To: design team
Subject: kick-off, tote transport robot

Our warehouse customers still cart full totes between conveyor stations by hand, and they can't staff the late shifts. We need a laser-guided warehouse transport robot with a roller conveyor on top. It parks alongside a station, takes a tote on, and hands it over at another. We plan 300 a year.

Fixed by the sites:
- Station rollers are 685 mm above the floor.
- Totes are 600 x 400 mm to ISO 3394, with the 600 mm side across the lane.
- Supply is 48 V.
- Halls are dry, with smooth concrete, ramps of 5% and door sills of 5 mm. People walk there.

Targets:
- Payload 100 kg. At times all of it rests on the last roller during handover.
- At least 1.3 m/s laden, and a stop from top speed within 1 m on the level.
- Handover to either side within 3 s.
- An 8-hour shift, driving about half of the time, and an unattended recharge within 2 hours.
- At most 850 mm long, 600 mm wide and 120 kg.
- A turn on the spot within a 1.0 m circle.
- People must be detected when it drives forward and when it backs out of a station.
- Emergency stops within reach from both sides, to IEC 60204-1.
- One person can push a robot with a dead battery out of the aisle.
- Battery and fuses can be reached with the conveyor in place.
- The same base must take other tops later.

We build this in our own sheet-metal and machining shop. Hard moulds are possible only for small pieces, and assembly is done by fitters with hand tools.

The designer's answer:

**Loads at the brief's limits**

1. **Design mass 220 kg.** That is 120 kg of robot and 100 kg of payload. A 5% ramp takes 108 N, rolling at 2% takes 43 N, and a start at 0.7 m/s² takes 154 N: 305 N together. I plan stops at 1.5 m/s². From 1.5 m/s that is 1.5²/(2 x 1.5) = 0.75 m and 330 N.

**Turning on the spot, with grip on uneven floors**

2. **Two driven wheels at mid-length, four swivel casters.** A tricycle with its fixed axle near the tail, say 240 mm back, would swing its nose round at 610 mm radius, a 1.2 m circle. With the axle in the middle, the farthest corner is the rear rail's, at √(255² + 362²) = 443 mm.

3. **Each drive wheel shares a rocker with a front caster.** Six wheels on a rigid frame would leave a drive wheel hanging at a sill. A spring strong enough for the laden robot would lift most of the empty one off its casters. The rocker pivots 105 mm ahead of the axle, and the trailing caster touches the floor 110 mm ahead of the pivot. The wheel so gets about half of the pivot's load, and its grip grows with the payload. I estimate 200 N per wheel empty and 360 N laden, to be weighed. Rubber stops end the travel at 10 mm up or down.

4. **Rocker of 20 mm S355 plate on a 16 mm pin.** A pressed barrel, 54 mm long, sets two plastic bushes 39 mm apart between centres, wider than the plate could. The milled bracket is located by two dowels, one of them in a slot, so their distance needn't be exact.

5. **Drive: 250 W servo motor, 15:1 planetary gearbox, 150 mm wheel.**

| Case, force on the whole robot | Each wheel needs | Each wheel has |
|---|---|---|
| Steady climb, 151 N | 5.7 Nm | 9 Nm rated |
| Start on the ramp, 305 N | 11.4 Nm | 20 Nm peak |
| Stop, 330 N | 12.4 Nm | 20 Nm peak |

At 191 rpm the robot runs at 1.5 m/s. The gearbox's output bearings, good for 1.5 kN, carry the wheel; I estimate 0.6 kN with the payload on an end roller, before shocks.

**Seeing both ways under a loaded deck**

6. **A laser scanner at each end.** One in the nose sees about 265 degrees and would leave the robot blind as it backs out. Both look through slots below the deck, so side walls can't carry the deck's ends. Four 20 mm posts do, placed in the scanners' blind sectors.

7. **Chassis: a folded 3 mm S355 pan with welded walls and seats.** Tabs in slots place them. The deck is 6 mm aluminium, with four M8 on 300 x 400 mm and two dowels for this top or another.

**Handing over 100 kg at 685 mm**

8. **Six 76 mm rollers at 85 mm pitch, one of them motorised.** A centred tote rests on four. A belt sliding on a bed at 0.25 friction would need 245 N, or 74 W at 0.3 m/s. The 40 W motor roller gives 3 Nm / 0.038 m = 79 N, against about 49 N of rolling drag at 5%. It sits third in the row, so at most three belts follow each other. Its 10 Nm brake holds the tote with 263 N; a curve at 0.7 m/s² asks for 70 N.

9. **A steel pedestal that is cover and frame in one.** Its 2 mm skins are welded to two 5 mm plates. With all the payload on an end roller, 213 mm out, and a 100 kg robot, the common centre lies 106 mm out. A rear caster turned fully inward still stands at 140 mm. Two 4 mm Z bearers run under the bed and end just inside both rails. I estimate 190 MPa in them in this case, to be load-tested. S235 yields at 235 MPa, too close for a load that could fall on someone, so they are of S355: 355 / 190 = 1.9.

**Stopping without skidding**

10. **Category 1 stops.** The drives ramp down, then two contactors and two relays cut the power. The spring brakes give 15 Nm per wheel, 400 N in all, but an empty robot grips with only some 240 N at 0.6 friction. They are for parking and for failures. A tail switch opens them for pushing; with a dead battery, a 24 V pack in a socket feeds it.

**Energy and access**

11. **A 48 V, 20 Ah iron phosphate battery.** It holds 960 Wh, 120 W over 8 hours. Computer, safety controller, sensors, radio, lights and contactors take about 48 W. Two tail contacts charge at 15 A.

12. **A 380 x 220 mm doorway in the pedestal and a hatch below it.** The battery, 290 x 124 x 145 mm, comes out through both. Power looms pass the battery's right end and data its left, so none crosses it. Motor cables are flexible, and one harness climbs into the top.

**Making it at 300 a year**

- Pan, walls, seats, rails, bearers: laser-cut, and folded where they aren't flat. Pedestal skins have rolled corners.
- Large covers: 3 mm ABS, vacuum-formed and routed, with walls leaning at least 3 degrees for release.
- Pivot brackets, deck: milled. Rockers: laser-cut from plate, with milled bores. Barrels, pins, posts, wheel hubs: turned.
- Finger guards and wheel treads: moulded, being small.
- Bought: motors, gearboxes, casters, motor roller, bearings, belts, battery, scanners, boxed electronics.

**Assembly**

1. Weld and coat chassis and pedestal.
2. Fit posts, rear casters and pivot brackets.
3. Build each rocker with its drive and caster on the bench, lower it in, and push its pin in from outside.
4. Fit electronics, tray, board, battery and looms.
5. Fit side plates with buttons, then the skirt and covers.
6. Screw down the deck with the light guide hung under it, then the lid.
7. Bolt on the pedestal through the holes in its upper plate; add apron, bearers and bed.
8. Fit the front rail, motor roller and rear rail, then the idlers one at a time, working outward. Add the tote guides, roller driver and photocells, then close the cowl and the door.

Wheels come out sideways once the skirt, side cover and side plate are off. Idlers come out in the reverse order, once the cowl and the tote guides are off.

**Check against the brief**

- Roller height 685 mm: met, 647 + 38.
- Tote: met. The guides leave a 620 mm lane that opens to 637 at both ends.
- Payload 100 kg: sideways stability at handover met. Bearers, bed and axle screws, and stops with a tall tote, are to be tested.
- Speed: met, 1.5 m/s.
- 5% ramp: torque met, by the table above; grip to be tested.
- Stop within 1 m: 0.75 m of braking leaves 0.17 s for reaction. To be tested.
- Handover in 3 s: about 2 s over 455 mm. To be tested.
- 8-hour shift: about 72 W, less what the flank sensors draw, is left for driving, brakes, rollers and losses. To be tested.
- Recharge: 20 Ah / 15 A = 1.3 h plus the taper. To be tested.
- Length and width: width met, 540 mm over the stop buttons. The length is 740 mm now, to be checked once the stops have their new place.
- Mass: about 100 kg by estimate, to be weighed.
- Turning circle: 886 mm now; stops that stand out behind the rear rail would widen it, so it stays open until they are placed.
- 5 mm sills: travel suffices; to be tested. A 10 mm sill may stop an empty robot in reverse on a slippery floor.
- Detection: missed beside the flanks. A scanner looks each way; its fields and range are to be tested. Beside each flank a blind wedge reaches about 215 mm out, so the robot must have watched that strip before it turns. A leg already there at switch-on stays unseen, so each flank needs a safety-rated sensor that blocks the turn while someone stands in the wedge; its type and power draw have to be worked out.
- Emergency stops: missed. There is one on each side, only 122 mm above the floor, and one on the pedestal's back at 440 mm. Reach and circuit are to be tested. IEC 60204-1 asks for at least 0.6 m, so the stops must move up to the conveyor's frame, within reach from both sides and clear of the totes. A stop reaches 47 mm behind its panel, but the rollers end 2 mm from the rear rail, so stops there need a housing outside it. Other tops then need their own. The housing, the wiring and the effect on length and turning circle have to be worked out. The model that follows still lacks the changes to stops and flanks, and both hold up its release.
- Pushing: 43 N of rolling drag; gearbox drag to be tested.
- Battery and fuses: met, through the door. Drives and front electronics still need the top, lid and deck lifted.
- Other tops: met, by the deck's bolts and dowels.

If power fails at speed, the brakes slide the treads of an empty robot. I accept that, because the same brakes must also stop the laden one.

design.py (build123d, millimetres) builds the pieces and their assembly, and ends with product, the parts list, where each made piece names the folder of its shop programs. Its other words: bodies: what moves as one, the first standing still; joins: how the copies of a body hold; joints: a tree, each at 0 in the pose drawn; stops: copies that meet at the end of a range; couples: gears, screws, belts and cables; rolls: how it runs on the floor; order: each copy with the way it comes from, and how far; show: about six seconds of the product at work; along: threaded on before the wire is fixed; carries: the load of its use; yearly: how many are made in a year; spec: the ratings, loads, sizes and flows of such a product; drives: what moves each axis; tools: tool points with their payload; harnesses: wires and cables with their ends, holds and runs, cut to length. Part 1 of 4:

FILE: design.py
"""Laser-guided warehouse transport robot with a roller conveyor top. The front is at -y; its left side is +x."""

import functools
import math

from build123d import *


# Outline of the base: two blunt points and four round corners
LENGTH, WIDTH, HEIGHT = 740, 500, 210
RAKE, CORNER_R = 15, 85
WALL = 3  # formed covers
SWELL = 0.1  # allowed on their free side, which no tool touches
LEAN = 3  # degrees by which their walls lean in
EDGE_R = 6
SEAM = 0.5  # gaps where the skin is parted into covers
SKIRT_Z, BAND_Z, BAND_TOP = 25, 50, 118
SKIRT_TUCK, SKIRT_FLANGE = 11, 46  # insets of the skirt's foot and of its flange's edge
NOSE_SHOULDER, NOSE_TOP, NOSE_BEVEL = 127, 143, 21
TAIL_SHOULDER, TAIL_TOP, TAIL_BEVEL = 141, 150, 13
SLOT_FRONT, SLOT_REAR, SLOT_SLANT = -83, 208, 3  # where the scanner slots end on the sides
TIP_X, TIP_SLANT = 160, 15  # the slanted tips of the white band
STRIPE_Z, STRIPE_T, STRIPE_INSET, STRIPE_W = 173, 12, 7, 10
LID_Z = STRIPE_Z + STRIPE_T
LID_SHOULDER, LID_BEVEL = 195, 22
STOP_Y, BUTTON_Y, BUTTON_Z = 130, 88, 122
STOP_HEAD, STOP_COLLAR, BUTTON_BEZEL = (40, 32), (29.5, 11), (18, 10)  # across, and height over the panel
STOP_WINDOW, BUTTON_WINDOW = STOP_HEAD[0] + 2, BUTTON_BEZEL[0] + 2  # the side covers come off over the buttons
STOP_HOLE, BUTTON_HOLE = 22.3, 16.2  # IEC 60947-5-1 panel holes
LABEL_Y, LABEL_H, LABEL_T = (-45, 172), 56, 0.5
COVER_SCREWS = [(y, z) for y in (-187, 187) for z in (68, 100)]
COVER_HOLE = 5  # for M4, with room for the plastic to grow
TAIL_Y = 176  # the tail cover begins under the side covers

# Outside of the conveyor top
PEDESTAL_INSET, PEDESTAL_TOP, PEDESTAL_T = 28, 520, 2
TOP_W, TOP_FRONT, TOP_REAR, TOP_NOSE = 510, -290, 362, -357
APRON_SHOULDER, APRON_TOP, APRON_R = 563, 580, 8
APRON_TUCK, APRON_RISE = (0.6, 0.6, 0.3), 0.5  # how far its inner creases lie from the outer ones, in walls
RAIL_FRONT, RAIL_REAR, RAIL_TOP = -282, 358, 710
GUIDE_T, GUIDE_H = 10, 15  # the guides leave a lane of 620 for a 600 x 400 tote to ISO 3394
GUIDE_TIP, GUIDE_FLARE = 1.5, 10  # the lane opens to 637 at both ends
COWL_SLOPE = 23
PROW = (TOP_FRONT - TOP_NOSE) / (TOP_W / 2)  # how steeply the top's front is raked
ROLLERS, ROLLER_D, ROLLER_PITCH, ROLLER_Z = 6, 76, 85, 647
ROLLER_X = [(k - (ROLLERS - 1) / 2) * ROLLER_PITCH for k in range(ROLLERS)]

# Screws: clearance holes to ISO 273, medium. All machine screws and plain nuts are set with threadlocker, or have a nylon patch where they touch plastics.
CLEAR = {3: 3.4, 4: 4.5, 5: 5.5, 6: 6.6, 8: 9}
PITCH = {3: 0.5, 4: 0.7, 5: 0.8, 6: 1, 8: 1.25, 10: 1.5, 12: 1.75}  # ISO 261 coarse
THREAD_DEPTH = {4: 11, 5: 10, 6: 15, 8: 17}  # blind holes
CLINCH = {4: (5.4, 7.9, 2), 5: (6.4, 8.7, 2), 6: (8.7, 11, 4)}  # clinch nuts: hole, body, height
SINK = {4: 9, 8: 18}  # countersinks for ISO 10642
STANDOFF_D, INSERT, LEAD_IN = 4.2, (5, 6), 0.5
EDGE_BREAK = 0.3  # chamfer on the cut edges of sheet that a hand meets

# Chassis
PLATE, BEND_R = 3, 4  # folded steel
PAN_Z = SKIRT_Z + WALL
FLOOR = PAN_Z + PLATE
PAN_HALF, PAN_INSET, PAN_WALL_TOP, PAN_FLAT, PAN_TONGUE, PAN_R = 235, 17, 100, 224, 100, 6
WHEEL_GATE, GATE_R, PIN_ACCESS = 156, 16, 24  # wheels and pivot pins come out sideways through the pan's walls
SIDE_HALF, SIDE_FOOT, SIDE_STEP, SIDE_SCREWS = 165, 52, -70, [(-150, 64), (-92, 86), (92, 86), (150, 64)]  # side plates
CROSS_Y, CROSS_TOP, CROSS_FLANGE, CROSS_FLANGE_Z = 170, 112, 27, 54  # inner face of each cross wall
CASTER_X, CASTER_Y, CASTER_H, CASTER_D, CASTER_W, CASTER_TRAIL = 165, 240, 100, 75, 25, 25
CASTER_PLATE, CASTER_PLATE_T, CASTER_HOLES, CASTER_SWEEP = 78, 4, 60, 67
SEAT_T, SEAT_R, SEAT_X, SEAT_Y = 6, 8, 87, (CROSS_Y + PLATE, 282)
CASTER_SEAT_X, POST_SEAT_X = 208, 124  # outer edges of the rear and the front seats
TAB, TAB_PLAY, WALL_TABS, SEAT_TABS, SEAT_LUG = 20, 0.2, 140, 60, 12  # tabs set the welded pieces in place; their pitches
ARM_GATE = (30, 74)  # width and sill of the arms' notches in the front wall
POST_X, POST_Y, POST_D = 111, 186, 20  # in the scanners' blind sectors
DECK_T, DECK_INSET = 6, 30
DECK_Z = HEIGHT - WALL - DECK_T
SEAT_TOP = CASTER_H + SEAT_T
MODULE_BOLTS, MODULE_DOWELS = (300, 400), [(0, -285), (0, 285)]  # four M8 for the top module, reached through its door
HATCH_FRONT, HATCH, HATCH_BAY, HATCH_R = -45, (354, 172), (170, 260), 12  # over board and battery, and over the fuses: width, rear edge
LID_SCREWS = [(x, y) for x in (-199, 199) for y in (-130, 0, 130)]
LID_SPACER_D, LID_SPACER_T, DOWEL, DECK_NUT = 24, 4, (8, 14), (11, 16, 5)  # deck nut: shank, body, body height
SKIRT_SCREWS = [(-214, -150), (-45, -327), (45, -327), (214, -150)]
STRIPE_LUGS, LUG_L, LUG_W = [(75, 309), (206, 256)], 30, 14
LINER_T, LINER_R = 1.5, 2
BULKHEAD_Y, BULKHEAD_TOP, BULKHEAD_HALF = 39, 154, 150

# Drive and suspension: each arm is a rocker that shares its load between a drive wheel and a front caster
TRACK, WHEEL_D, WHEEL_W, TREAD_T, TREAD_CROWN = 410, 150, 40, 7, 0.8
AXLE_Z = WHEEL_D / 2
WHEEL_WELL = (48, 220)
HUB_BORE, HUB_RIM, HUB_DISH, HUB_RECESS, HUB_WASHER, KEY = 20, 116, 12, 4, 32, (6, 6, 20)  # H7 bore, DIN 6885 key
KEYWAY_SHAFT, KEYWAY_HUB = 3.5, 2.8  # DIN 6885
RATIO, WHEEL_RPM = 15, 191
FLANGE, PILOT, BOLT_CIRCLE, MOTOR_SHAFT = 60, 50, 70, 14  # 60 mm servo flange
MOTOR_L, BRAKE_L, ENCODER_L, GEARBOX_L = 66, 24, 20, 44
MOTOR_FLANGE_T, MOTOR_SHAFT_L, ROTOR, SUN_HUB, CARRIER, JOURNAL = 7, 25, (30, 44), 26, (44, 15), 28
ARM_X, ARM_T, ARM_L, ARM_BOSS, ARM_KNEE, ARM_END = 168, 20, 105, 36, 116, 76
ARM_NOSE, ARM_NOSE_H = (196, 270), (18, 13)  # root and tip of the part over the caster
PAD_T, PAD_SCREWS = 8, 40  # between that nose and the caster
PIVOT_Z, WHEEL_TRAVEL = 65, 10
SWING = round(math.degrees(math.asin(WHEEL_TRAVEL / ARM_L)), 1)
PIN_D, PIN_HEAD, BUSH_D, BUSH_L, BUSH_FLANGE = 16, (22, 3), 18, 17, (24, 1)
PIN_UNDER = 0.06  # the pin is ground d7, as the barrel's pressed seat closes the inner bush
PIN_GROOVE = (14, 6)  # takes the set screw's tip
BARREL_D, BARREL_SEAT, BARREL_L = 32, 26, 54  # it sets the two bushes wide apart
PIVOT_X = ARM_X + (BARREL_L - ARM_T) / 2
BRACKET_W, BRACKET_EAR, BRACKET_TOE, BRACKET_BASE = 82, 18, 61, 10  # its toe reaches to the front wall
BRACKET_SLOT = BARREL_L + 2 * BUSH_FLANGE[1] + 0.4
BRACKET_BOLTS, BRACKET_DOWELS = [(-20, 8), (20, 8), (10, -51), (-10, -51)], [(0, 8), (0, -36)]
BRACKET_DOWEL, PIN_SCREW_X, NUT_RELIEF = 6, 34.5, (10, 3)
DOWEL_SLOT = (BRACKET_DOWEL + 2, BRACKET_DOWEL + 0.05)  # in the pan: the rear dowel places a bracket, the front one only clocks it
ROD_Y, TAIL_H, TAIL_BORE = 60, 16, 14  # the arm's tail between its stops
ROD_D, ROD_Z, ROD_THREAD, ROD_NUT, ROD_WASHER = 8, (24, 120), 17, (13, 6.8), (24, 8.4, 2)
BUFFER_D, BUFFER_BORE, BUFFER_H = 24, 7.8, 8  # rubber stops
DROOP_STOP_Z = FLOOR + ROD_NUT[1] + ROD_WASHER[2]
BUFFER_GAP = PIVOT_Z - DROOP_STOP_Z - BUFFER_H
BUMP_STOP_Z = PIVOT_Z + TAIL_H + BUFFER_GAP
ARCH, ARCH_X, ARCH_T, ARCH_FOOT = ((82, 103), (46, 165)), (184, 231), 2, 102  # wheel guard: its knee and its crown
CHEEK_X, CHEEK_Z, ARCH_TAB_X, ARCH_SCREWS = 181, 120, 202, [(192, 94), (214, 94)]
GEARBOX_X = ARM_X - ARM_T / 2
MOTOR_X = GEARBOX_X - GEARBOX_L
SHAFT_FROM, SHAFT_TO = TRACK / 2 - WHEEL_W / 2 + HUB_DISH - GEARBOX_X, TRACK / 2 + WHEEL_W / 2 - HUB_RECESS - 1 - GEARBOX_X
LEAD_Y, LEAD_Z, POWER_LEAD, ENCODER_LEAD = -46, 12, 54, 100  # cable outlets, from the motor's axis and flange

# Battery, electronics and sensors
BATTERY, BATTERY_Y, MAT_T, MAT_SQUEEZE = (290, 124, 145), 105, 6, 2
MAT, MAT_WINDOW, MAT_R = (280, 114), (250, 84), 8
BATTERY_Z = FLOOR + MAT_T - MAT_SQUEEZE
BATTERY_TOP = BATTERY_Z + BATTERY[2]
STRAP_T, STRAP_W, STRAP_FOOT, STRAP_SCREWS, STRAP_BRIDGE, STRAP_LIP = 2, 50, 174, (326, 28), (280, 114), (250, 11)
TRAY_Z, TRAY_T, TRAY_FRONT, TRAY_LIP, TRAY_EDGE, TRAY_HEM = 124, 2, -36, 162, -66, 8
TIE_Y, TIE_SLOT, TIE_PITCH, TIE_SLOTS = -55, (12, 5), 20, 15
TRAY_TOP, TRAY_BACK = TRAY_Z + TRAY_T, BULKHEAD_Y - PLATE
TRAY_SCREWS = [(x, 144) for x in (-126, -108, 108, 126)]
KEY_ACCESS = 9  # holes that only let a hexagon key through
BOARD, BOARD_HOLES, STANDOFF_H = (200, 64, 1.6), (95, 52, 3, 2), 10
BOARD_Z = TRAY_Z + STANDOFF_H
SOCKETS = {"J1": (-92, -13), "J2": (42, -24), "J3": (73, -19), "J4": (-50, -24), "J5": (-30, -24), "J6": (56, 22), "J7": (94, 13), "J8": (-94, 13),
           "J9": (-71, 23), "J10": (0, 10), "J11": (94, 1), "J12": (-94, 1), "J13": (78, 22), "J14": (24, 22), "J15": (94, -12)}
SCANNER_Y, SCANNER_Z, SCANNER, SCANNER_HOOD, SCANNER_GAP = 305, 95, (60, 60, 43), (52, 46, 43), 62
SCANNER_HOLES, SCANNER_SOCKETS = [(x, y) for x in (-22, 22) for y in (-24, -4)], (40, 20, 12)
PANEL_Y, PANEL_FOOT, PANEL_SHELF, SHELF_HALF, PANEL_SCREWS = 318, 290, 272, 30, [(-47, 300), (47, 300)]  # end brackets
SENSOR_HALF, SERVICE_HALF, SERVICE_TOP = 58, 90, 136
CAMERA, CAMERA_Z, CAMERA_HOLES, CAMERA_WINDOW = (90, 22, 25), 68, 45, (84, 20)
SERVICE_X, SERVICE_Z, SERVICE_WINDOW = 68, 112, 42  # isolator and brake release
RESCUE_AT, RESCUE_D, RESCUE_WINDOW = (72, 71), 8, 20  # 5.5 x 2.1 socket for a 24 V pack that frees the brakes of a dead robot
BLOCK, BLOCK_Z, BLOCK_SCREWS, BLOCK_GROOVE = (88, 26, 36), 71, (76, 14), 2  # charging block
CONTACT_PITCH, CONTACT_HEAD, CONTACT_FLATS, CONTACT_STUD, CONTACT_THREAD = 36, (22, 4), 19, (10, 48), 12
COLLAR_D, COLLAR_FLANGE = 16, (26, 3)  # it insulates a contact and its nut from the panel
SPEAKER_AT, SPEAKER_W, SPEAKER_HOLES, SPEAKER_MOUTH = (196, 70), 52, 42, 40
EAR, EAR_T = 12, 2  # mounting ears of the boxed units
UNITS = {  # middle, case, and the way along which the two ears stand out
    "Servo drive": ((0, -142, FLOOR), (124, 44, 60), 0),
    "Safety controller": ((95, -104, FLOOR), (36, 96, 84), 90),
    "Radio": ((126, -104, FLOOR), (20, 84, 70), 90),
    "Converter 24 V": ((-122, -104, FLOOR), (28, 96, 78), 90),
    "Converter 12 V": ((-91, -104, FLOOR), (26, 84, 64), 90),
    "Computer": ((0, -210, FLOOR), (144, 56, 72), 0),
    "Fuse block": ((0, 240, FLOOR), (120, 26, 30), 0),
    "Braking resistor": ((0, -90, FLOOR), (50, 20, 16), 0),
    "Precharge resistor": ((66, 202, FLOOR), (16, 24, 14), 90),
    "Inertial unit": ((125, -2, TRAY_TOP), (22, 22, 14), 0),
}
CONTACTOR, CONTACTOR_STUDS, CONTACTORS = (36, 36, 48), 20, [(12, 200, FLOOR), (-54, 200, FLOOR)]
ANTENNA, ANTENNA_STUD, ANTENNA_AT = (18, 28), (8, 12), (POST_X, sum(SEAT_Y) - POST_Y)  # behind the plastic end covers, at opposite corners
STOP_TRAVEL, STOP_DEPTH, BUTTON_TRAVEL, BUTTON_DEPTH = 5, 47, 2.5, 26
ISOLATOR, LIGHT_STRIP, TIE_MOUNT_H = (36, 36, 34), (3, 280, 8), 4.5

# Conveyor
PEDESTAL_PLATE = 5
FOOT_Z, HEAD_Z = DECK_Z + DECK_T + LID_SPACER_T, PEDESTAL_TOP - PEDESTAL_PLATE
BED_T, BED_LIP = 3, 606
BED_Z = APRON_TOP - BED_T
BED_HALF = TOP_W / 2 - WALL - 2
PLATE_WINDOW, KEY_HOLE, PLATE_TABS = (HATCH[0], 2 * HATCH[1]), 26, 340  # in the pedestal's foot and head
DOORWAY, DOOR_Z, DOOR_LAP = (380, 220), 350, 18  # in the pedestal's right side; the battery passes it
APRON_FLANGE, APRON_SCREWS = 56, [(x, y) for x in (-205, 205) for y in (-200, 0, 200)]
BEARER_X, BEARER_T, BEARER_FLANGE, BEARER_Y, BEARER_FOOT = 125, 4, 30, (-275, 350), 275  # they reach to the bed's bends, under the rails
BEARER_SCREWS = [(side * (BEARER_X - 17), y) for side in (-1, 1) for y in (-240, 240)]
BED_SCREWS = [(side * (BEARER_X + 19), y) for side in (-1, 1) for y in (-245, 316)]
RAIL_SCREWS, RAIL_SCREW_Z, RAIL_T = (-170, 0, 170), 595, 4
GUIDE_SCREWS = [(x, 699) for x in (-200, -60, 60, 200)]
RAIL_BACK = RAIL_FRONT - RAIL_T
COWL_BLOCKS, COWL_BLOCK, COWL_SCREW_Z, FRONT_RAIL_TOP = (-85, 0, 85), 20, 689, 704
COWL_PAD = (195, 595)
PHOTOCELL, PHOTOCELL_X, PHOTOCELL_Z, PHOTOCELL_HOLES, PHOTOCELL_EYE = (34, 16, 11), 170, 690, 25, 9
TOP_STOP = (90, 440)  # third stop button, on the pedestal's back
MOTOR_ROLLER = 2  # which of the six is driven
TUBE_D, TUBE_WALL, AXLE_HEX, AXLE_HOLE = 72, 1.5, 11, 11.3  # 11 mm hexagon conveyor axle
TUBE_SEAT = 69.6  # the tube's ends are bored
SLEEVE_BORE = 70.5  # the sleeve is blown on with air; it has its free bore and its fitted outside
ROLLER_GAP, END_PLAY, CAP_L, HEAD_L, SPIGOT_L = 2, 0.6, 3, 26, 16
TUBE_L = RAIL_REAR - RAIL_FRONT - 2 * ROLLER_GAP - CAP_L - HEAD_L
ROLLER_BEARING, BEARING_COLLAR, CAP_BORE = (32, 9), 20, 25  # 6002 with a hexagon bore
RIBS, RIB_PITCH, RIB_ANGLE, RIB_H, RIB_TIP = 3, 2.34, 40, 1.8, 0.5  # ISO 9982 PJ
PULLEY_D, BELT_BACK, BELT_LANES = 70, 1.4, (6.5, 17)
BELT_GRIP = 0.3  # the belts grip by their stretch, which is drawn as a squeeze into the grooves
GUARD_H, GUARD_L, GUARD_WALL, GUARD_SCREWS, GUARD_BOSS, DRAFT = 63, 22, 2, 45, 7, 1  # finger guards in the belts' nips
TAPPING, TAPPING_PILOT, TAPPING_HOLE = (3.5, 13), 2.8, 3.9  # screws for plastics
DRIVER, DRIVER_Z = (100, 28, 18), 618  # roller driver
STUB_D, STUB_L, CARTRIDGE = 16, 15, (50, 280)  # the motor roller's stub, whose hole and nut pass its M8 plug, and its drive

TIGHT = 0.05  # the pivot barrel's press fit
UP = (Align.CENTER, Align.CENTER, Align.MIN)
DOWN = (Align.CENTER, Align.CENTER, Align.MAX)
SIDES = (1, -1)


def sin(degrees):
    return math.sin(math.radians(degrees))


def cos(degrees):
    return math.cos(math.radians(degrees))


def tan(degrees):
    return math.tan(math.radians(degrees))


def grid(dx, dy, nx=2, ny=2, at=(0, 0)):
    return [(at[0] + (i - (nx - 1) / 2) * dx, at[1] + (j - (ny - 1) / 2) * dy) for i in range(nx) for j in range(ny)]


def lean(z):
    """Inset of the white skin at a height."""
    return (z - BAND_Z) * tan(LEAN)


def nose(inset, x=0):
    """How far the raked end stands from the axle."""
    return LENGTH / 2 - inset / cos(RAKE) - abs(x) * tan(RAKE)


def flank(y, z, depth=0, side=1):
    """A plane on the leaning side, its z outward and its y up."""
    out = Vector(side * cos(LEAN), 0, sin(LEAN))
    return Plane(Vector(side * (WIDTH / 2 - lean(z)), y, z) - out * depth, (0, side, 0), out)


@functools.cache
def outline(half, front, rear, radius, z=0):
    """Six-sided plan with round corners; front and rear are (y at the point, y at the corners)."""
    with BuildSketch(Plane.XY.offset(z)) as shape:
        Polygon((0, front[0]), (half, front[1]), (half, rear[1]), (0, rear[0]), (-half, rear[1]), (-half, front[1]), align=None)
        fillet([v for v in shape.vertices() if abs(v.X) > 1], radius)
    return shape.sketch.face()


def plan(inset, z=0):
    """The base's outline, drawn in by inset."""
    half = WIDTH / 2 - inset
    return outline(half, (-nose(inset), -nose(inset, half)), (nose(inset), nose(inset, half)), CORNER_R - inset, z)


def strip(points, thickness, radius=BEND_R):
    """Section of a bent sheet: the material lies left of the points, radius is the inner one."""
    points = [Vector(p) for p in points]
    lefts = [Vector(a.Y - b.Y, b.X - a.X).normalized() for a, b in zip(points, points[1:])]
    with BuildSketch() as section:
        with BuildLine():
            for depth in (0, thickness):
                start = points[0] + lefts[0] * depth
                for corner, a, b in zip(points[1:], lefts, lefts[1:]):
                    reach = radius + thickness if a.cross(b).Z > 0 else -radius
                    centre = corner + (a + b) * reach / (1 + a.dot(b))
                    bend = [centre + way * (depth - reach) for way in (a, (a + b).normalized(), b)]
                    Line(start, bend[0])
                    ThreePointArc(*bend)
                    start = bend[-1]
                Line(start, points[-1] + lefts[-1] * depth)
            for end in (0, -1):
                Line(points[end], points[end] + lefts[end] * thickness)
        make_face()
    return section.sketch


@functools.cache
def band(*levels):
    """A cover's wall all round the base, through levels of (inset, z)."""
    corner = nose(0, WIDTH / 2)
    with BuildPart() as ring:
        with BuildLine() as path:
            FilletPolyline((-WIDTH / 2, corner - LENGTH), (WIDTH / 2, -corner), (WIDTH / 2, corner), (-WIDTH / 2, LENGTH - corner), radius=CORNER_R)
        with BuildSketch(Plane.XZ):
            add(strip([(WIDTH / 2 - inset, z) for inset, z in levels], WALL, EDGE_R - WALL))
        sweep(path=path.wire())
        split(bisect_by=Plane.YZ)
        mirror(about=Plane.YZ)
    return ring.part


@functools.cache
def hood(inset, rim, shoulder, bevel, top):
    """A leaning wall, a bevel and a flat top; inset counts from the white skin."""
    with BuildPart() as shell:
        add(band((inset + lean(rim - 1), rim - 1), (inset + lean(shoulder), shoulder), (bevel, top), (bevel + EDGE_R, top)))
        extrude(plan(bevel + EDGE_R, top), -WALL)
        split(bisect_by=Plane.XY.offset(rim))
    return shell.part


def tabs(places, size, z=PAN_Z, height=PLATE, mode=Mode.ADD):
    """Locating tabs on the part being built."""
    with Locations([(x, y, z) for x, y in places]):
        Box(*size, height, align=UP, mode=mode)


def slots(places, size, z=PAN_Z, height=PLATE):
    tabs(places, [side + TAB_PLAY for side in size], z, height, Mode.SUBTRACT)


def sight_angle(slot_end):
    """How far past abeam a scanner sees along its slot."""
    return math.degrees(math.atan2(SCANNER_Y - abs(slot_end), WIDTH / 2 - STRIPE_INSET))


def blind_sector(slot_end, back):
    """The room of a scanner and the wedge behind it, whose edges lie back from the lines of sight."""
    angle, end = sight_angle(slot_end), math.copysign(1, slot_end)
    apex = SCANNER_Y - back / cos(angle)
    with BuildSketch() as sector:
        Polygon((0, end * apex), (-end * WIDTH, end * (apex - WIDTH * tan(angle))), (0, -end * apex), (end * WIDTH, end * (apex - WIDTH * tan(angle))), align=None)
        with Locations((0, end * SCANNER_Y / 2)):
            SlotCenterToCenter(SCANNER_Y, SCANNER_GAP, rotation=90)
    return sector.sketch


TIP_PLANE = Plane((TIP_X, 0, BAND_Z), (0, 1, 0), (cos(TIP_SLANT), 0, -sin(TIP_SLANT)))
TOP_STOP_PLANE = Plane((TOP_STOP[0], nose(PEDESTAL_INSET, TOP_STOP[0]), TOP_STOP[1]), (-cos(RAKE), sin(RAKE), 0), (sin(RAKE), cos(RAKE), 0))


# Covers of the base

def skirt_notches():
    with BuildSketch() as notches:
        with Locations(grid(2 * CASTER_X, 2 * CASTER_Y)):
            Circle(CASTER_SWEEP)
        with Locations(grid(TRACK, 0, 2, 1)):
            RectangleRounded(*WHEEL_WELL, 5)
    return notches.sketch


def make_skirt():
    with BuildPart() as skirt:
        add(band((SKIRT_FLANGE, SKIRT_Z), (SKIRT_TUCK, SKIRT_Z), (WALL, BAND_Z)))
        split(bisect_by=Plane.XY.offset(BAND_Z - SEAM), keep=Keep.BOTTOM)
        split(bisect_by=Plane.XZ.offset(SEAM))
        extrude(skirt_notches(), BAND_Z, mode=Mode.SUBTRACT)
        with Locations(SKIRT_SCREWS):
            Hole(COVER_HOLE / 2)
    return skirt.part


def ledge_opening(slot_end, bevel):
    with BuildSketch() as opening:
        add(blind_sector(slot_end, LINER_T))
        add(plan(bevel + EDGE_R + 1), mode=Mode.INTERSECT)
        fillet([v for v in opening.vertices() if abs(v.X) > CASTER_X and v.Y * slot_end > 0], 5)
    return opening.sketch


def nose_windows():
    with BuildSketch() as windows:
        with Locations((0, CAMERA_Z)):
            RectangleRounded(*CAMERA_WINDOW, 6)
    return windows.sketch


def tail_windows():
    with BuildSketch() as windows:
        with Locations((0, BLOCK_Z)):
            RectangleRounded(BLOCK[0] + 4, BLOCK[2] + 4, 6)
        with Locations(grid(2 * SERVICE_X, 0, 2, 1, (0, SERVICE_Z))):
            Circle(SERVICE_WINDOW / 2)
        with Locations(RESCUE_AT):
            Circle(RESCUE_WINDOW / 2)
    return windows.sketch


def end_cover(end, begins, shape, slot_end, windows):
    with BuildPart() as cover:
        add(hood(WALL + SWELL, BAND_Z, *shape))
        split(bisect_by=Plane((0, begins, 0), z_dir=(0, end, 0)))
        extrude(ledge_opening(slot_end, shape[1]), HEIGHT, mode=Mode.SUBTRACT)
        with BuildSketch(Plane.XZ):
            add(windows)
        extrude(amount=-end * LENGTH, mode=Mode.SUBTRACT)
        with Locations([flank(y, z, 0, side) for y, z in COVER_SCREWS if y * end > 0 for side in SIDES]):
            Hole(COVER_HOLE / 2, 3 * WALL)
    return cover.part


def make_nose_cover():
    return end_cover(-1, SLOT_FRONT + SLOT_SLANT + 5, (NOSE_SHOULDER, NOSE_BEVEL, NOSE_TOP), SLOT_FRONT, nose_windows())


def make_tail_cover():
    return end_cover(1, TAIL_Y, (TAIL_SHOULDER, TAIL_BEVEL, TAIL_TOP), SLOT_REAR, tail_windows())


def side_outline():
    """The white cover as seen from the side."""
    with BuildSketch() as side:
        Polygon((-LENGTH / 2, BAND_Z), (LENGTH / 2, BAND_Z), (LENGTH / 2, TAIL_TOP), (SLOT_REAR + SLOT_SLANT, TAIL_TOP), (SLOT_REAR - SLOT_SLANT, STRIPE_Z - SEAM),
                (SLOT_FRONT - SLOT_SLANT, STRIPE_Z - SEAM), (SLOT_FRONT + SLOT_SLANT, BAND_TOP), (-LENGTH / 2, BAND_TOP), align=None)
        fillet([v for v in side.vertices() if abs(v.X) < SCANNER_Y and v.Y < TAIL_TOP + 1], 5)
    return side.sketch


def button_holes(stop, button):
    with BuildSketch() as holes:
        for y, diameter in ((STOP_Y, stop), (BUTTON_Y, button)):
            with Locations((y, BUTTON_Z)):
                Circle(diameter / 2)
    return holes.sketch


@functools.cache
def make_left_cover():
    with BuildPart() as cover:
        add(band((lean(SKIRT_Z), SKIRT_Z), (lean(LID_Z), LID_Z)))
        with BuildSketch(Plane.YZ):
            add(side_outline())
        extrude(amount=WIDTH, mode=Mode.INTERSECT)
        split(bisect_by=TIP_PLANE)
        with Locations([flank(y, z) for y, z in COVER_SCREWS]):
            Hole(COVER_HOLE / 2, 2 * WALL)
        with BuildSketch(Plane.YZ):
            add(button_holes(STOP_WINDOW, BUTTON_WINDOW))
        extrude(amount=WIDTH, mode=Mode.SUBTRACT)
    return cover.part


def make_right_cover():
    with BuildPart() as cover:
        mirror(make_left_cover(), about=Plane.YZ)
    return cover.part


def make_label_panel():
    """Polyester overlay round the buttons; the stop button is its origin."""
    with BuildPart() as panel:
        with BuildSketch():
            with Locations((sum(LABEL_Y) / 2 - STOP_Y, 0)):
                RectangleRounded(LABEL_Y[1] - LABEL_Y[0], LABEL_H, 6)
            Circle(STOP_WINDOW / 2, mode=Mode.SUBTRACT)
            with Locations((BUTTON_Y - STOP_Y, 0)):
                Circle(BUTTON_WINDOW / 2, mode=Mode.SUBTRACT)
        extrude(amount=LABEL_T)
    return panel.part


def make_stripe():
    """Half of the blue light guide, with four lugs that hang it under the deck."""
    with BuildPart() as stripe:
        with BuildSketch() as flat:
            add(plan(STRIPE_INSET))
            add(plan(STRIPE_INSET + STRIPE_W), mode=Mode.SUBTRACT)
            for lug, way in zip(STRIPE_LUGS, (90 - RAKE, 0)):
                with Locations(Location(lug, way) * Pos(LUG_L / 2, 0)):
                    SlotCenterToCenter(LUG_L, LUG_W)
            add(plan(STRIPE_INSET), mode=Mode.INTERSECT)
            roots = [v for v in flat.face().inner_wires()[0].vertices() if any(LUG_W < math.dist((v.X, v.Y), lug) < LUG_L for lug in STRIPE_LUGS)]
            fillet(roots, 5)
            with Locations((SEAM, 0)):
                Rectangle(WIDTH, LENGTH, align=Align.MIN, mode=Mode.INTERSECT)
            with Locations(STRIPE_LUGS):
                Circle(CLEAR[4] / 2, mode=Mode.SUBTRACT)
            mirror(about=Plane.XZ)
        extrude(amount=STRIPE_T, dir=(0, 0, 1))
    return stripe.part


def liner(slot_end, ledge):
    """Black ceiling of a scanner slot, with two walls folded down along the lines of sight."""
    end, angle, fold = int(math.copysign(1, slot_end)), sight_angle(slot_end), LINER_R + LINER_T
    along = Vector(cos(angle), -end * sin(angle))
    ahead = Vector(sin(angle), end * cos(angle))
    first, last = (SCANNER_GAP / 2 + 3) / cos(angle), (WIDTH / 2 - STRIPE_INSET - 7) / cos(angle)
    with BuildPart() as sheet:
        with BuildSketch(Plane(Vector(0, end * SCANNER_Y) + along * first, ahead, along * end)):
            add(strip([(fold + 1, STRIPE_Z), (0, STRIPE_Z), (0, ledge + 1)], LINER_T, LINER_R))
        extrude(amount=last - first, dir=along)
        mirror(about=Plane.YZ)
        with BuildSketch(Plane.XY.offset(STRIPE_Z)):
            add(plan(STRIPE_INSET + WALL + SEAM))
            add(blind_sector(slot_end, -fold), mode=Mode.SUBTRACT)
            split(bisect_by=Plane((0, 0, 0), z_dir=(0, end, 0)))
            with Locations([(side * x, end * y) for x, y in STRIPE_LUGS for side in SIDES]):
                Circle(CLEAR[4] / 2, mode=Mode.SUBTRACT)
        extrude(amount=-LINER_T)
    return sheet.part


def make_front_liner():
    return liner(SLOT_FRONT, NOSE_TOP)


def make_rear_liner():
    return liner(SLOT_REAR, TAIL_TOP)


def hatch():
    """The service opening in deck, lid and pedestal foot."""
    with BuildSketch() as opening:
        with Locations((0, HATCH_FRONT)):
            for width, rear in (HATCH, HATCH_BAY):
                Rectangle(width, rear - HATCH_FRONT, align=(Align.CENTER, Align.MIN))
        fillet(opening.vertices(), HATCH_R)
    return opening.sketch


def make_lid():
    with BuildPart() as lid:
        add(hood(0, LID_Z + SEAM, LID_SHOULDER, LID_BEVEL, HEIGHT))
        extrude(hatch(), HEIGHT, mode=Mode.SUBTRACT)
        for places, hole in ((grid(*MODULE_BOLTS), LID_SPACER_D + 1), (MODULE_DOWELS, CLEAR[8]), (LID_SCREWS, COVER_HOLE)):
            with Locations(places):
                Hole(hole / 2)
    return lid.part


# Covers of the conveyor top

SKIN_X = WIDTH / 2 - PEDESTAL_INSET - PEDESTAL_T
PEDESTAL_TABS = grid(2 * SKIN_X, PLATE_TABS), (2 * PEDESTAL_T, TAB)
DOOR_PLANE = Plane((-SKIN_X - PEDESTAL_T, 0, DOOR_Z), (0, -1, 0), (-1, 0, 0))
DOOR_SCREWS = grid((DOORWAY[0] + DOOR_LAP) / 2, DOORWAY[1] + DOOR_LAP, 3, 2)


def pedestal_skin(side):
    inset = PEDESTAL_INSET + PEDESTAL_T
    with BuildPart() as skin:
        with BuildSketch(Plane.XY.offset(HEIGHT + SEAM)):
            add(strip([(0, side * nose(inset)), (side * SKIN_X, side * nose(inset, SKIN_X)), (side * SKIN_X, -side * nose(inset, SKIN_X)), (0, -side * nose(inset))], PEDESTAL_T, CORNER_R - inset))
        extrude(amount=PEDESTAL_TOP - HEIGHT - SEAM)
        for z in (FOOT_Z - PEDESTAL_PLATE, HEAD_Z):
            slots(*PEDESTAL_TABS, z, 2 * PEDESTAL_PLATE)  # the plates' tabs are welded in and dressed flush
        if side > 0:
            with Locations(TOP_STOP_PLANE):
                Hole(STOP_HOLE / 2, 2 * PEDESTAL_T)
        else:
            with BuildSketch(DOOR_PLANE):
                RectangleRounded(*DOORWAY, DOOR_LAP)
                with Locations(DOOR_SCREWS):
                    Circle(CLINCH[4][0] / 2)
            extrude(amount=-PEDESTAL_T, mode=Mode.SUBTRACT)
    return skin.part


def make_left_pedestal_skin():
    return pedestal_skin(1)


def make_right_pedestal_skin():
    return pedestal_skin(-1)


def make_service_door():
    with BuildPart() as door:
        with BuildSketch():
            RectangleRounded(*(size + 2 * DOOR_LAP for size in DOORWAY), DOOR_LAP / 2)
        extrude(amount=PEDESTAL_T)
        pierce((DOOR_SCREWS, COVER_HOLE))
    return door.part


def tray_plan(inset, z):
    half, point = TOP_W / 2 - inset, TOP_NOSE + inset * math.hypot(1, PROW)
    return outline(half, (point, point + half * PROW), (TOP_REAR - inset + SEAM, TOP_REAR - inset), APRON_R - inset, z)


def apron_body(wall, top):
    """The flare from the pedestal's round corners to the square tray, or the room inside it."""
    rise, (side, point, corner) = wall * APRON_RISE, (PEDESTAL_INSET + wall * tuck for tuck in APRON_TUCK)
    half = WIDTH / 2 - side
    foot = outline(half, (-nose(side), -nose(side, half)), (nose(point), nose(corner, half)), CORNER_R - side, PEDESTAL_TOP + wall)
    with BuildPart() as body:
        loft([foot, *(tray_plan(wall + (APRON_TOP - z) * tan(LEAN), z) for z in (APRON_SHOULDER + rise, top))], ruled=True)
    return body.part


def make_apron():
    with BuildPart() as apron:
        add(apron_body(0, APRON_TOP))
        add(apron_body(WALL, APRON_TOP + 1), mode=Mode.SUBTRACT)
        extrude(plan(APRON_FLANGE), APRON_TOP, mode=Mode.SUBTRACT)
        with Locations(APRON_SCREWS):
            Hole(COVER_HOLE / 2)
    return apron.part


def cowl_body(wall, back):
    """The pointed prow with its sloping top, or the room inside it."""
    point = TOP_NOSE + wall * math.hypot(1, PROW)
    half = TOP_W / 2 - wall - (RAIL_FRONT - TOP_FRONT) * tan(LEAN)
    with BuildPart() as body:
        with BuildSketch(Plane.XY.offset(APRON_SHOULDER)):
            corner, heel = (half, point + half * PROW), (TOP_W / 2 - wall + (back - RAIL_FRONT) * tan(LEAN), back)
            Polygon((0, point), corner, heel, (-heel[0], back), (-half, corner[1]), align=None)
        extrude(amount=HEIGHT)
        split(bisect_by=Plane((0, RAIL_FRONT, RAIL_TOP), z_dir=(0, -sin(COWL_SLOPE), cos(COWL_SLOPE))).offset(-wall), keep=Keep.BOTTOM)
        fillet([e for e in body.edges() if e.center().Y < back - 1 and e.center().Z > APRON_SHOULDER + 1], EDGE_R - wall)
    return body.part


def make_cowl():
    with BuildPart() as cowl:
        add(cowl_body(0, RAIL_FRONT))
        add(cowl_body(WALL, RAIL_FRONT + 1), mode=Mode.SUBTRACT)
        split(bisect_by=Plane.XY.offset(APRON_TOP + SEAM))
        split(bisect_by=Plane.XZ.offset(SEAM - RAIL_FRONT))
    return cowl.part


# Chassis

def pierce(*patterns):
    """Holes along z through the part being built: (places, diameter) for each pattern."""
    with BuildSketch() as holes:
        for places, diameter in patterns:
            with Locations(places):
                Circle(diameter / 2)
    extrude(holes.sketch, LENGTH, both=True, mode=Mode.SUBTRACT)


def both_ends(places):
    return [*places, *((-x, -y) for x, y in places)]


def ear_holes(at, case, way):
    reach = case[way // 90] / 2 + EAR / 2
    return [(at[0] + side * reach * cos(way), at[1] + side * reach * sin(way)) for side in SIDES]


UNIT_SCREWS = [p for at, case, way in [*UNITS.values(), *((at, CONTACTOR, 0) for at in CONTACTORS)] if at[2] == FLOOR for p in ear_holes(at, case, way)]
PIVOTS = [(side * PIVOT_X, -ARM_L) for side in SIDES]
PIVOT_BOLTS, PIVOT_DOWELS = ([(x + dx, y + dy) for x, y in PIVOTS for dx, dy in holes] for holes in (BRACKET_BOLTS, BRACKET_DOWELS))
DOWEL_HOLES, DOWEL_SLOTS = PIVOT_DOWELS[::2], PIVOT_DOWELS[1::2]
NUT_RELIEFS = grid(2 * (SKIRT_SCREWS[-1][0] - PIVOT_X), 0, 2, 1, (0, SKIRT_SCREWS[-1][1] + ARM_L))  # under the bracket, over the skirt's clinch nut
ARCH_BOLTS = [(side * x, y) for side in SIDES for x, y in ARCH_SCREWS]
STRAP_BOLTS = grid(*STRAP_SCREWS, at=(0, BATTERY_Y))
RODS = [(side * ARM_X, ROD_Y) for side in SIDES]
POSTS = grid(2 * POST_X, 2 * POST_Y)
CASTERS = grid(2 * CASTER_X, 2 * CASTER_Y)
PADS = [(side * CASTER_X, -CASTER_Y) for side in SIDES]
PAD_BOLTS = grid(0, PAD_SCREWS, 1, 2, (0, -CASTER_Y))
ANTENNAS = both_ends([ANTENNA_AT])
LUGS = [p for x, y in STRIPE_LUGS for p in grid(2 * x, 2 * y)]
FLANGE_HOLES = grid(BOLT_CIRCLE * cos(45), BOLT_CIRCLE * cos(45))
BOARD_POSTS = grid(*BOARD_HOLES)
CROSS_TABS, BULKHEAD_TABS = (grid(WALL_TABS, 0, 2, 1, (0, y)) for y in (CROSS_Y + PLATE / 2, BULKHEAD_Y - PLATE / 2))
LEG_TABS = grid(0, SEAT_TABS, 1, 2, (SEAT_X + SEAT_T / 2, sum(SEAT_Y) / 2))
ARCH_TABS = [(side * ARCH_TAB_X, -ARCH[0][0] - ARCH_T / 2) for side in SIDES]


def dowel_slots():
    with BuildSketch() as openings:
        with Locations(DOWEL_SLOTS):
            SlotOverall(*DOWEL_SLOT, rotation=90)
    return openings.sketch


def make_chassis_pan():
    with BuildPart() as pan:
        with BuildSketch(Plane.XZ):
            add(strip([(-PAN_HALF, PAN_WALL_TOP), (-PAN_HALF, PAN_Z), (PAN_HALF, PAN_Z), (PAN_HALF, PAN_WALL_TOP)], PLATE, PAN_R))
        extrude(amount=CROSS_Y, both=True)
        with BuildSketch(Plane.XY.offset(PAN_Z)) as floor:
            Rectangle(2 * PAN_FLAT, 2 * (CROSS_Y + PLATE))
            Rectangle(2 * PAN_TONGUE, LENGTH)
            add(plan(PAN_INSET), mode=Mode.INTERSECT)
            fillet([v for v in floor.vertices() if abs(abs(v.X) - PAN_TONGUE) < 1], 4)
        extrude(amount=PLATE)
        with BuildSketch():
            with Locations(grid(TRACK + WHEEL_WELL[0], 0, 2, 1)):
                RectangleRounded(2 * WHEEL_WELL[0], WHEEL_GATE, GATE_R)
        extrude(amount=HEIGHT, mode=Mode.SUBTRACT)
        with BuildSketch(Plane.YZ):
            for places, diameter in ((SIDE_SCREWS, CLINCH[6][0]), ([(-ARM_L, PIVOT_Z)], PIN_ACCESS)):
                with Locations(places):
                    Circle(diameter / 2)
        extrude(amount=WIDTH, both=True, mode=Mode.SUBTRACT)
        pierce((UNIT_SCREWS + ARCH_BOLTS + both_ends(SKIRT_SCREWS), CLINCH[4][0]), (both_ends(PANEL_SCREWS) + STRAP_BOLTS, CLINCH[5][0]),
               (DOWEL_HOLES, BRACKET_DOWEL), (PIVOT_BOLTS + RODS, CLEAR[8]))
        extrude(dowel_slots(), FLOOR, mode=Mode.SUBTRACT)
        slots(both_ends(CROSS_TABS) + BULKHEAD_TABS, (TAB, PLATE))
        slots([p for x, y in LEG_TABS for p in grid(2 * x, 2 * y)], (SEAT_T, TAB))
        slots(ARCH_TABS, (TAB, ARCH_T))
    return pan.part


def make_side_plate():
    """Closes the wheel's gate, carries the buttons, and backs the side cover and the stripe."""
    top = STRIPE_Z - SEAM
    with BuildPart() as plate:
        with BuildSketch(Plane.YZ) as flat:
            Polygon((-SIDE_HALF, SIDE_FOOT), (SIDE_HALF, SIDE_FOOT), (SIDE_HALF, top), (SIDE_STEP, top), (SIDE_STEP, PAN_WALL_TOP), (-SIDE_HALF, PAN_WALL_TOP), align=None)
            fillet(flat.vertices(), 8)
            add(button_holes(STOP_HOLE, BUTTON_HOLE), mode=Mode.SUBTRACT)
            with Locations(SIDE_SCREWS):
                Circle(CLEAR[6] / 2, mode=Mode.SUBTRACT)
        extrude(amount=PLATE / 2, both=True)
    return plate.part


def cross_wall(seat_edge):
    """Its two flanges lean as the covers do, and take their screws. The seats' lugs rest in its top edge."""
    fold = BEND_R + PLATE
    foot = flank(CROSS_Y, CROSS_FLANGE_Z, 2 * WALL + SWELL)
    rise = (CROSS_TOP - CROSS_FLANGE_Z) / cos(LEAN)
    low, high = foot.from_local_coords((0, 0, -fold)), foot.from_local_coords((0, rise, -fold))
    with BuildPart() as wall:
        with BuildSketch(Plane(foot.origin, foot.z_dir, foot.y_dir)):
            add(strip([(-fold - 1, 0), (0, 0), (0, CROSS_FLANGE)], PLATE))
        extrude(amount=rise)
        with Locations([flank(y, z, 2 * WALL) for y, z in COVER_SCREWS if y > 0]):
            Hole(CLINCH[4][0] / 2, 2 * PLATE)
        with BuildSketch(Plane.XZ.offset(-CROSS_Y)):
            Polygon((0, FLOOR), (PAN_FLAT, FLOOR), (PAN_FLAT, low.Z - (low.X - PAN_FLAT) * tan(LEAN)), (low.X, low.Z), (high.X, high.Z), (0, high.Z), align=None)
        extrude(amount=-PLATE)
        mirror(about=Plane.YZ)
        tabs(CROSS_TABS, (TAB, PLATE))
        slots(grid(2 * (seat_edge - SEAT_LUG), 0, 2, 1, (0, CROSS_Y + PLATE / 2)), (SEAT_LUG, PLATE), CASTER_H, CROSS_TOP)
    return wall.part


def make_front_cross_wall():
    with BuildPart() as wall:
        add(cross_wall(POST_SEAT_X))
        with BuildSketch(Plane.XZ.offset(-CROSS_Y)):
            with Locations(grid(2 * ARM_X, 0, 2, 1, (0, ARM_GATE[1]))):
                RectangleRounded(ARM_GATE[0], CROSS_TOP, 4, align=(Align.CENTER, Align.MIN))
        extrude(amount=-PLATE, mode=Mode.SUBTRACT)
    return wall.part


def make_rear_cross_wall():
    with BuildPart() as wall:
        add(cross_wall(CASTER_SEAT_X))
        with BuildSketch(Plane.XZ.offset(-CROSS_Y)):
            with Locations(SPEAKER_AT):
                Circle(SPEAKER_MOUTH / 2)
                with GridLocations(SPEAKER_HOLES, SPEAKER_HOLES, 2, 2):
                    Circle(3 / 2)
        extrude(amount=-PLATE, mode=Mode.SUBTRACT)
    return wall.part


def make_bulkhead():
    """Front wall of the battery bay; it carries the electronics tray."""
    with BuildPart() as wall:
        with BuildSketch(Plane.XZ.offset(-BULKHEAD_Y)) as flat:
            with Locations((0, FLOOR)):
                Rectangle(2 * BULKHEAD_HALF, BULKHEAD_TOP - FLOOR, align=(Align.CENTER, Align.MIN))
            fillet(flat.vertices().group_by(Axis.Y)[-1], 4)
            with Locations(TRAY_SCREWS):
                Circle(CLINCH[5][0] / 2, mode=Mode.SUBTRACT)
        extrude(amount=PLATE)
        tabs(BULKHEAD_TABS, (TAB, PLATE))
    return wall.part


def angle_seat(edge, lugs):
    """An angle that stands in the pan, rests on a cross wall and carries a deck post."""
    near, far = SEAT_Y
    with BuildPart() as seat:
        with BuildSketch(Plane.XZ.offset(-far)):
            add(strip([(edge, SEAT_TOP), (SEAT_X, SEAT_TOP), (SEAT_X, FLOOR)], SEAT_T, SEAT_R))
        extrude(amount=far - near)
        tabs(LEG_TABS, (SEAT_T, TAB))
        tabs([(edge - SEAT_LUG, y) for y in SEAT_Y[:lugs]], (SEAT_LUG, 2 * PLATE), CASTER_H, SEAT_T)
        pierce(([(POST_X, POST_Y), ANTENNA_AT], CLEAR[8]))
    return seat.part


def make_post_seat():
    """Both ends are alike, so it serves left and right."""
    return angle_seat(POST_SEAT_X, 2)


@functools.cache
def make_caster_seat_a():
    with BuildPart() as seat:
        add(angle_seat(CASTER_SEAT_X, 1))
        pierce((grid(CASTER_HOLES, CASTER_HOLES, at=(CASTER_X, CASTER_Y)), 6))
    return seat.part


def make_caster_seat_b():
    with BuildPart() as seat:
        mirror(make_caster_seat_a(), about=Plane.YZ)
    return seat.part


def blind_thread(size, depth):
    """A tapped hole from z = 0 downward, with its drilled run-out and point."""
    core, run = (size - PITCH[size]) / 2, depth + 3 * PITCH[size]
    return turned([(0, 0), (0, -run - core * tan(20)), (core, -run), (core, -depth), (size / 2, -depth), (size / 2, 0)])


def turned(profile):
    """A solid of revolution about z, from (radius, z) points."""
    with BuildPart() as part:
        with BuildSketch(Plane.XZ):
            Polygon(*profile, align=None)
        revolve(axis=Axis.Z)
    return part.part


def ring(outside, bore, height):
    with BuildPart() as part:
        Cylinder(outside / 2, height, align=UP)
        Hole(bore / 2)
    return part.part


def make_deck_post():
    length = DECK_Z - SEAT_TOP
    with BuildPart() as post:
        Cylinder(POST_D / 2, length, align=UP)
        chamfer(post.edges().filter_by(GeomType.CIRCLE), 0.5)
        with Locations(Pos(0, 0, length), Rot(180, 0, 0)):
            add(blind_thread(8, THREAD_DEPTH[8]), mode=Mode.SUBTRACT)
    return post.part


def make_deck():
    with BuildPart() as deck:
        extrude(plan(DECK_INSET), DECK_T)
        pierce((LID_SCREWS + LUGS, 4), (grid(*MODULE_BOLTS), DECK_NUT[0]), (MODULE_DOWELS, DOWEL[0]))
        extrude(hatch(), DECK_T, mode=Mode.SUBTRACT)
        with Locations([(x, y, DECK_T) for x, y in POSTS]):
            CounterSinkHole(CLEAR[8] / 2, SINK[8] / 2, counter_sink_angle=90)
    return deck.part


def make_lid_spacer():
    """Carries the top module's bolt load past the plastic lid."""
    return ring(LID_SPACER_D, CLEAR[8], LID_SPACER_T)


# Suspension and wheels

def bracket_outline():
    top = PIVOT_Z - FLOOR + BRACKET_EAR
    with BuildSketch() as side:
        Polygon((-BRACKET_TOE, 0), (BRACKET_EAR, 0), (BRACKET_EAR, top), (-PIN_D, top), (-BRACKET_TOE, BRACKET_BASE + 4), align=None)
        fillet(side.vertices().group_by(Axis.Y)[-1], 12)
    return side.sketch


def make_pivot_bracket():
    with BuildPart() as bracket:
        with BuildSketch(Plane.YZ):
            add(bracket_outline())
            with Locations((0, PIVOT_Z - FLOOR)):
                Circle(PIN_D / 2, mode=Mode.SUBTRACT)
        extrude(amount=BRACKET_W / 2, both=True)
        chamfer(bracket.edges().filter_by(GeomType.CIRCLE).filter_by(lambda e: e.is_closed), LEAD_IN)
        with Locations((0, 0, BRACKET_BASE)):
            Box(BRACKET_SLOT, 2 * BRACKET_TOE, PIVOT_Z, align=UP, mode=Mode.SUBTRACT)
        pierce((BRACKET_BOLTS, 8), (BRACKET_DOWELS, BRACKET_DOWEL))
        with Locations(NUT_RELIEFS):
            Cylinder(NUT_RELIEF[0] / 2, NUT_RELIEF[1], align=UP, mode=Mode.SUBTRACT)
        with Locations([(side * PIN_SCREW_X, 0, PIVOT_Z - FLOOR) for side in SIDES]):
            Cylinder(5 / 2, BRACKET_EAR, align=UP, mode=Mode.SUBTRACT)  # the outer ear takes the set screw, on either side of the robot
    return bracket.part


ARM_PIVOT, PAD_SEAT = (-ARM_L, PIVOT_Z - AXLE_Z), CASTER_H + PAD_T - AXLE_Z  # from the wheel axis


def arm_outline():
    half, tail, (root, tip) = FLANGE / 2, ARM_PIVOT[1], ARM_NOSE
    corners = [(-ARM_KNEE, -half, 20), (ARM_BOSS, -half, 10), (ARM_BOSS, tail, 8), (ARM_END, tail, 3), (ARM_END, tail + TAIL_H, 3), (ARM_BOSS, tail + TAIL_H, 8), (ARM_BOSS, half, 4),
               (-ARM_BOSS, half, 40), (-root, PAD_SEAT + ARM_NOSE_H[0], 40), (-tip, PAD_SEAT + ARM_NOSE_H[1], 4), (-tip, PAD_SEAT, 0), (-root, PAD_SEAT, 10)]  # y, z, radius
    with BuildSketch() as side:
        Polygon(*(corner[:2] for corner in corners), align=None)
        for y, z, radius in corners:
            if radius:
                fillet(side.vertices().sort_by_distance((y, z))[0], radius)
    return side.sketch

def make_suspension_arm():
    """The wheel axis is its origin. It is the same on both sides."""
    with BuildPart() as arm:
        with BuildSketch(Plane.YZ):
            add(arm_outline())
            Circle(PILOT / 2, mode=Mode.SUBTRACT)  # H7, for the gearbox's pilot
            with Locations(ARM_PIVOT):
                Circle(BARREL_SEAT / 2, mode=Mode.SUBTRACT)  # H7, the barrel is pressed in
            with Locations(FLANGE_HOLES):
                Circle(CLEAR[5] / 2, mode=Mode.SUBTRACT)
        extrude(amount=ARM_T / 2, both=True)
        chamfer(arm.edges().filter_by(GeomType.CIRCLE).filter_by(lambda e: e.is_closed and e.radius > CLEAR[5]), LEAD_IN)
        pierce(([(0, ROD_Y)], TAIL_BORE), (PAD_BOLTS, 8))
    return arm.part


PAD_HOLES = grid(0, PAD_SCREWS, 1, 2, (ARM_X - CASTER_X, 0))


def make_caster_pad():
    """The caster's plate covers its two sunk screws."""
    with BuildPart() as pad:
        with BuildSketch():
            RectangleRounded(CASTER_PLATE, CASTER_PLATE, 8)
        extrude(amount=PAD_T)
        pierce((grid(CASTER_HOLES, CASTER_HOLES), 6))
        with Locations([Pos(p) * Rot(180, 0, 0) for p in PAD_HOLES]):
            CounterSinkHole(CLEAR[8] / 2, SINK[8] / 2, counter_sink_angle=90)
    return pad.part


def barrel_profile():
    bore, seat, body = BUSH_D / 2, (BARREL_SEAT + TIGHT) / 2, BARREL_D / 2  # the bore is H7, for the pressed bushes
    return [(bore, LEAD_IN), (bore + LEAD_IN, 0), (seat - 0.3, 0), (seat, 1), (seat, ARM_T), (body, ARM_T), (body, BARREL_L), (bore + LEAD_IN, BARREL_L), (bore, BARREL_L - LEAD_IN)]


def make_pivot_barrel():
    return turned(barrel_profile())


def pin_profile():
    r, head, groove, end = (PIN_D - PIN_UNDER) / 2, PIN_HEAD[0] / 2, (BRACKET_W - PIN_GROOVE[1]) / 2 - PIN_SCREW_X, BRACKET_W + 1
    return [(0, -PIN_HEAD[1]), (head, -PIN_HEAD[1]), (head, 0), (r, 0), (r, groove), (PIN_GROOVE[0] / 2, groove), (PIN_GROOVE[0] / 2, groove + PIN_GROOVE[1]),
            (r, groove + PIN_GROOVE[1]), (r, end - 1), (r - 1, end), (0, end)]


def make_pivot_pin():
    return turned(pin_profile())


def make_guide_rod():
    with BuildPart() as rod:
        Cylinder(ROD_D / 2, ROD_Z[1] - ROD_Z[0], align=UP)
        chamfer(rod.edges().filter_by(GeomType.CIRCLE), 0.8)
    return rod.part


def make_rubber_stop():
    return ring(BUFFER_D, BUFFER_BORE, BUFFER_H)


def hub_profile():
    half, rim, bore, dish = WHEEL_W / 2, WHEEL_D / 2 - TREAD_T, HUB_BORE / 2, HUB_RIM / 2
    inner, outer = HUB_DISH - half, half - HUB_RECESS
    return [(bore, inner + LEAD_IN), (bore + LEAD_IN, inner), (dish - HUB_RECESS, inner), (dish, -half), (rim, -half), (rim, half), (dish, half), (dish - HUB_RECESS, outer), (bore, outer)]


def make_wheel_hub():
    with BuildPart() as hub:
        add(turned(hub_profile()))
        Box(HUB_BORE / 2 + KEYWAY_HUB, KEY[0], WHEEL_W, align=(Align.MIN, Align.CENTER, Align.CENTER), mode=Mode.SUBTRACT)
    return hub.part


def make_wheel_tread():
    half, top = WHEEL_W / 2, WHEEL_D / 2
    with BuildPart() as tread:
        with BuildSketch(Plane.XZ) as section:
            with BuildLine():
                ThreePointArc((top - TREAD_CROWN, -half), (top, 0), (top - TREAD_CROWN, half))
                Polyline((top - TREAD_CROWN, half), (top - TREAD_T, half), (top - TREAD_T, -half), (top - TREAD_CROWN, -half))
            make_face()
            fillet(section.vertices().group_by(Axis.X)[-1], 2)
        revolve(axis=Axis.Z)
    return tread.part


def make_wheel_washer():
    return ring(HUB_WASHER, CLEAR[6], PLATE)


@functools.cache
def make_left_wheel_guard():
    """Keeps what the tread throws off out of the electrics. The arm closes it below its cheek, and the side plate outside."""
    (half, knee), (crown, top) = ARCH
    inner, outer = ARCH_X
    neck, hem = crown - 2 * ARCH_T, crown + (half - crown) * (top - CHEEK_Z) / (top - knee)
    with BuildPart() as guard:
        with BuildSketch(Plane.YZ.offset(inner)):
            add(strip([(-half, FLOOR), (-half, knee), (-crown, top), (crown, top), (half, knee), (half, FLOOR), (ARCH_FOOT, FLOOR)], ARCH_T, ARCH_T))
        extrude(amount=outer - inner)
        with Locations((PAN_FLAT, 0, FLOOR)):
            Box(WHEEL_W, LENGTH, 4 * PAN_R, align=(Align.MIN, Align.CENTER, Align.CENTER), mode=Mode.SUBTRACT)  # clears the pan's bend
        with BuildSketch(Plane.XZ):
            add(strip([(CHEEK_X, CHEEK_Z), (CHEEK_X, top), (inner, top)], ARCH_T, ARCH_T))
        extrude(amount=neck, both=True)
        with BuildSketch(Plane.YZ.offset(CHEEK_X)):
            Polygon((-hem, CHEEK_Z), (hem, CHEEK_Z), (crown, top - 2 * ARCH_T), (-crown, top - 2 * ARCH_T), align=None)
        extrude(amount=-ARCH_T)
        tabs(ARCH_TABS[:1], (TAB, ARCH_T))
        pierce((ARCH_SCREWS, CLEAR[4]))
    return guard.part


def make_right_wheel_guard():
    with BuildPart() as guard:
        mirror(make_left_wheel_guard(), about=Plane.YZ)
    return guard.part


# Carriers of the electrics

def make_battery_mat():
    with BuildPart() as mat:
        with BuildSketch():
            RectangleRounded(*MAT, MAT_R)
            RectangleRounded(*MAT_WINDOW, MAT_R, mode=Mode.SUBTRACT)
        extrude(amount=MAT_T)
    return mat.part


def make_battery_strap():
    """Presses the battery onto its foam mat. Two lips keep the battery from sliding, and no cable crosses it."""
    half, deep, lip = BATTERY[0] / 2 + SEAM, BATTERY[1] / 2 + SEAM, BATTERY_TOP - STRAP_LIP[1]
    with BuildPart() as strap:
        with BuildSketch(Plane.XZ):
            add(strip([(-STRAP_FOOT, FLOOR), (-half, FLOOR), (-half, BATTERY_TOP), (half, BATTERY_TOP), (half, FLOOR), (STRAP_FOOT, FLOOR)], STRAP_T, STRAP_T))
        extrude(amount=STRAP_W / 2, both=True)
        with BuildSketch(Plane.XY.offset(BATTERY_TOP)):
            RectangleRounded(*STRAP_BRIDGE, 6)
        extrude(amount=STRAP_T)
        with BuildSketch(Plane.YZ):
            add(strip([(-deep, lip), (-deep, BATTERY_TOP), (deep, BATTERY_TOP), (deep, lip)], STRAP_T, STRAP_T))
        extrude(amount=STRAP_LIP[0] / 2, both=True)
        pierce((grid(*STRAP_SCREWS), CLEAR[5]))
    return strap.part


def make_electronics_tray():
    """Bridges the motors. Its slotted lip is the tie bar for the cables, which leave it over an open hem."""
    hem_y = TRAY_EDGE + 2 * TRAY_T
    with BuildPart() as tray:
        with BuildSketch(Plane.YZ):
            with BuildLine():
                roll = CenterArc((hem_y, TRAY_LIP - 2 * TRAY_T), 1.5 * TRAY_T, 90, 180)
                PolarLine(roll @ 1, TRAY_HEM, 0)
            trace(line_width=TRAY_T)
            add(strip([(hem_y, TRAY_LIP - TRAY_T), (TRAY_FRONT, TRAY_LIP - TRAY_T), (TRAY_FRONT, TRAY_Z), (TRAY_BACK, TRAY_Z), (TRAY_BACK, BULKHEAD_TOP)], TRAY_T, TRAY_T))
        extrude(amount=BULKHEAD_HALF, both=True)
        pierce((BOARD_POSTS, STANDOFF_D), (ear_holes(*UNITS["Inertial unit"]), CLINCH[4][0]))
        with BuildSketch(Plane.XY.offset(TRAY_LIP)):
            with Locations(grid(TIE_PITCH, 0, TIE_SLOTS, 1, (0, TIE_Y))):
                SlotOverall(*TIE_SLOT)
        extrude(amount=-TRAY_T, mode=Mode.SUBTRACT)
        for diameter, reach in ((CLEAR[5], TRAY_BACK), (KEY_ACCESS, TRAY_FRONT)):
            with BuildSketch(Plane.XZ):
                with Locations(TRAY_SCREWS):
                    Circle(diameter / 2)
            extrude(amount=-reach, mode=Mode.SUBTRACT)
    return tray.part


def make_main_board():
    with BuildPart() as board:
        Box(*BOARD, align=UP)
        pierce((BOARD_POSTS, 3.2))
    return board.part


def end_bracket(half, top, holes):
    """An upright web on two feet, with a shelf for a scanner."""
    fold, relief = BEND_R + PLATE, PLATE + 1
    with BuildPart() as bracket:
        with BuildSketch(Plane.YZ.offset(SHELF_HALF)):
            add(strip([(PANEL_FOOT, FLOOR), (PANEL_Y, FLOOR), (PANEL_Y, CAMERA_Z)], PLATE))
        extrude(amount=half - SHELF_HALF)
        mirror(about=Plane.YZ)
        with BuildSketch(Plane.YZ):
            add(strip([(PANEL_Y, CAMERA_Z), (PANEL_Y, SCANNER_Z), (PANEL_SHELF, SCANNER_Z)], PLATE))
        extrude(amount=SHELF_HALF, both=True)
        with BuildSketch(Plane.XZ.offset(-PANEL_Y)):
            with Locations((0, FLOOR + fold)):
                Rectangle(2 * half, top - FLOOR - fold, align=(Align.CENTER, Align.MIN))
            with Locations((0, SCANNER_Z - fold - 2)):
                Rectangle(2 * (SHELF_HALF + relief), HEIGHT, align=(Align.CENTER, Align.MIN), mode=Mode.SUBTRACT)
        extrude(amount=PLATE)
        with BuildSketch(Plane.XZ.offset(-PANEL_Y)):
            for places, diameter in holes:
                with Locations(places):
                    Circle(diameter / 2)
        extrude(amount=PLATE, mode=Mode.SUBTRACT)
        pierce((PANEL_SCREWS, CLEAR[5] + 1), ([(x, SCANNER_Y + y) for x, y in SCANNER_HOLES], CLEAR[3]))  # the feet have play, to aim the scanner
    return bracket.part


def make_sensor_bracket():
    return end_bracket(SENSOR_HALF, SCANNER_Z - 12, [(grid(CAMERA_HOLES, 0, 2, 1, (0, CAMERA_Z)), CLEAR[3])])
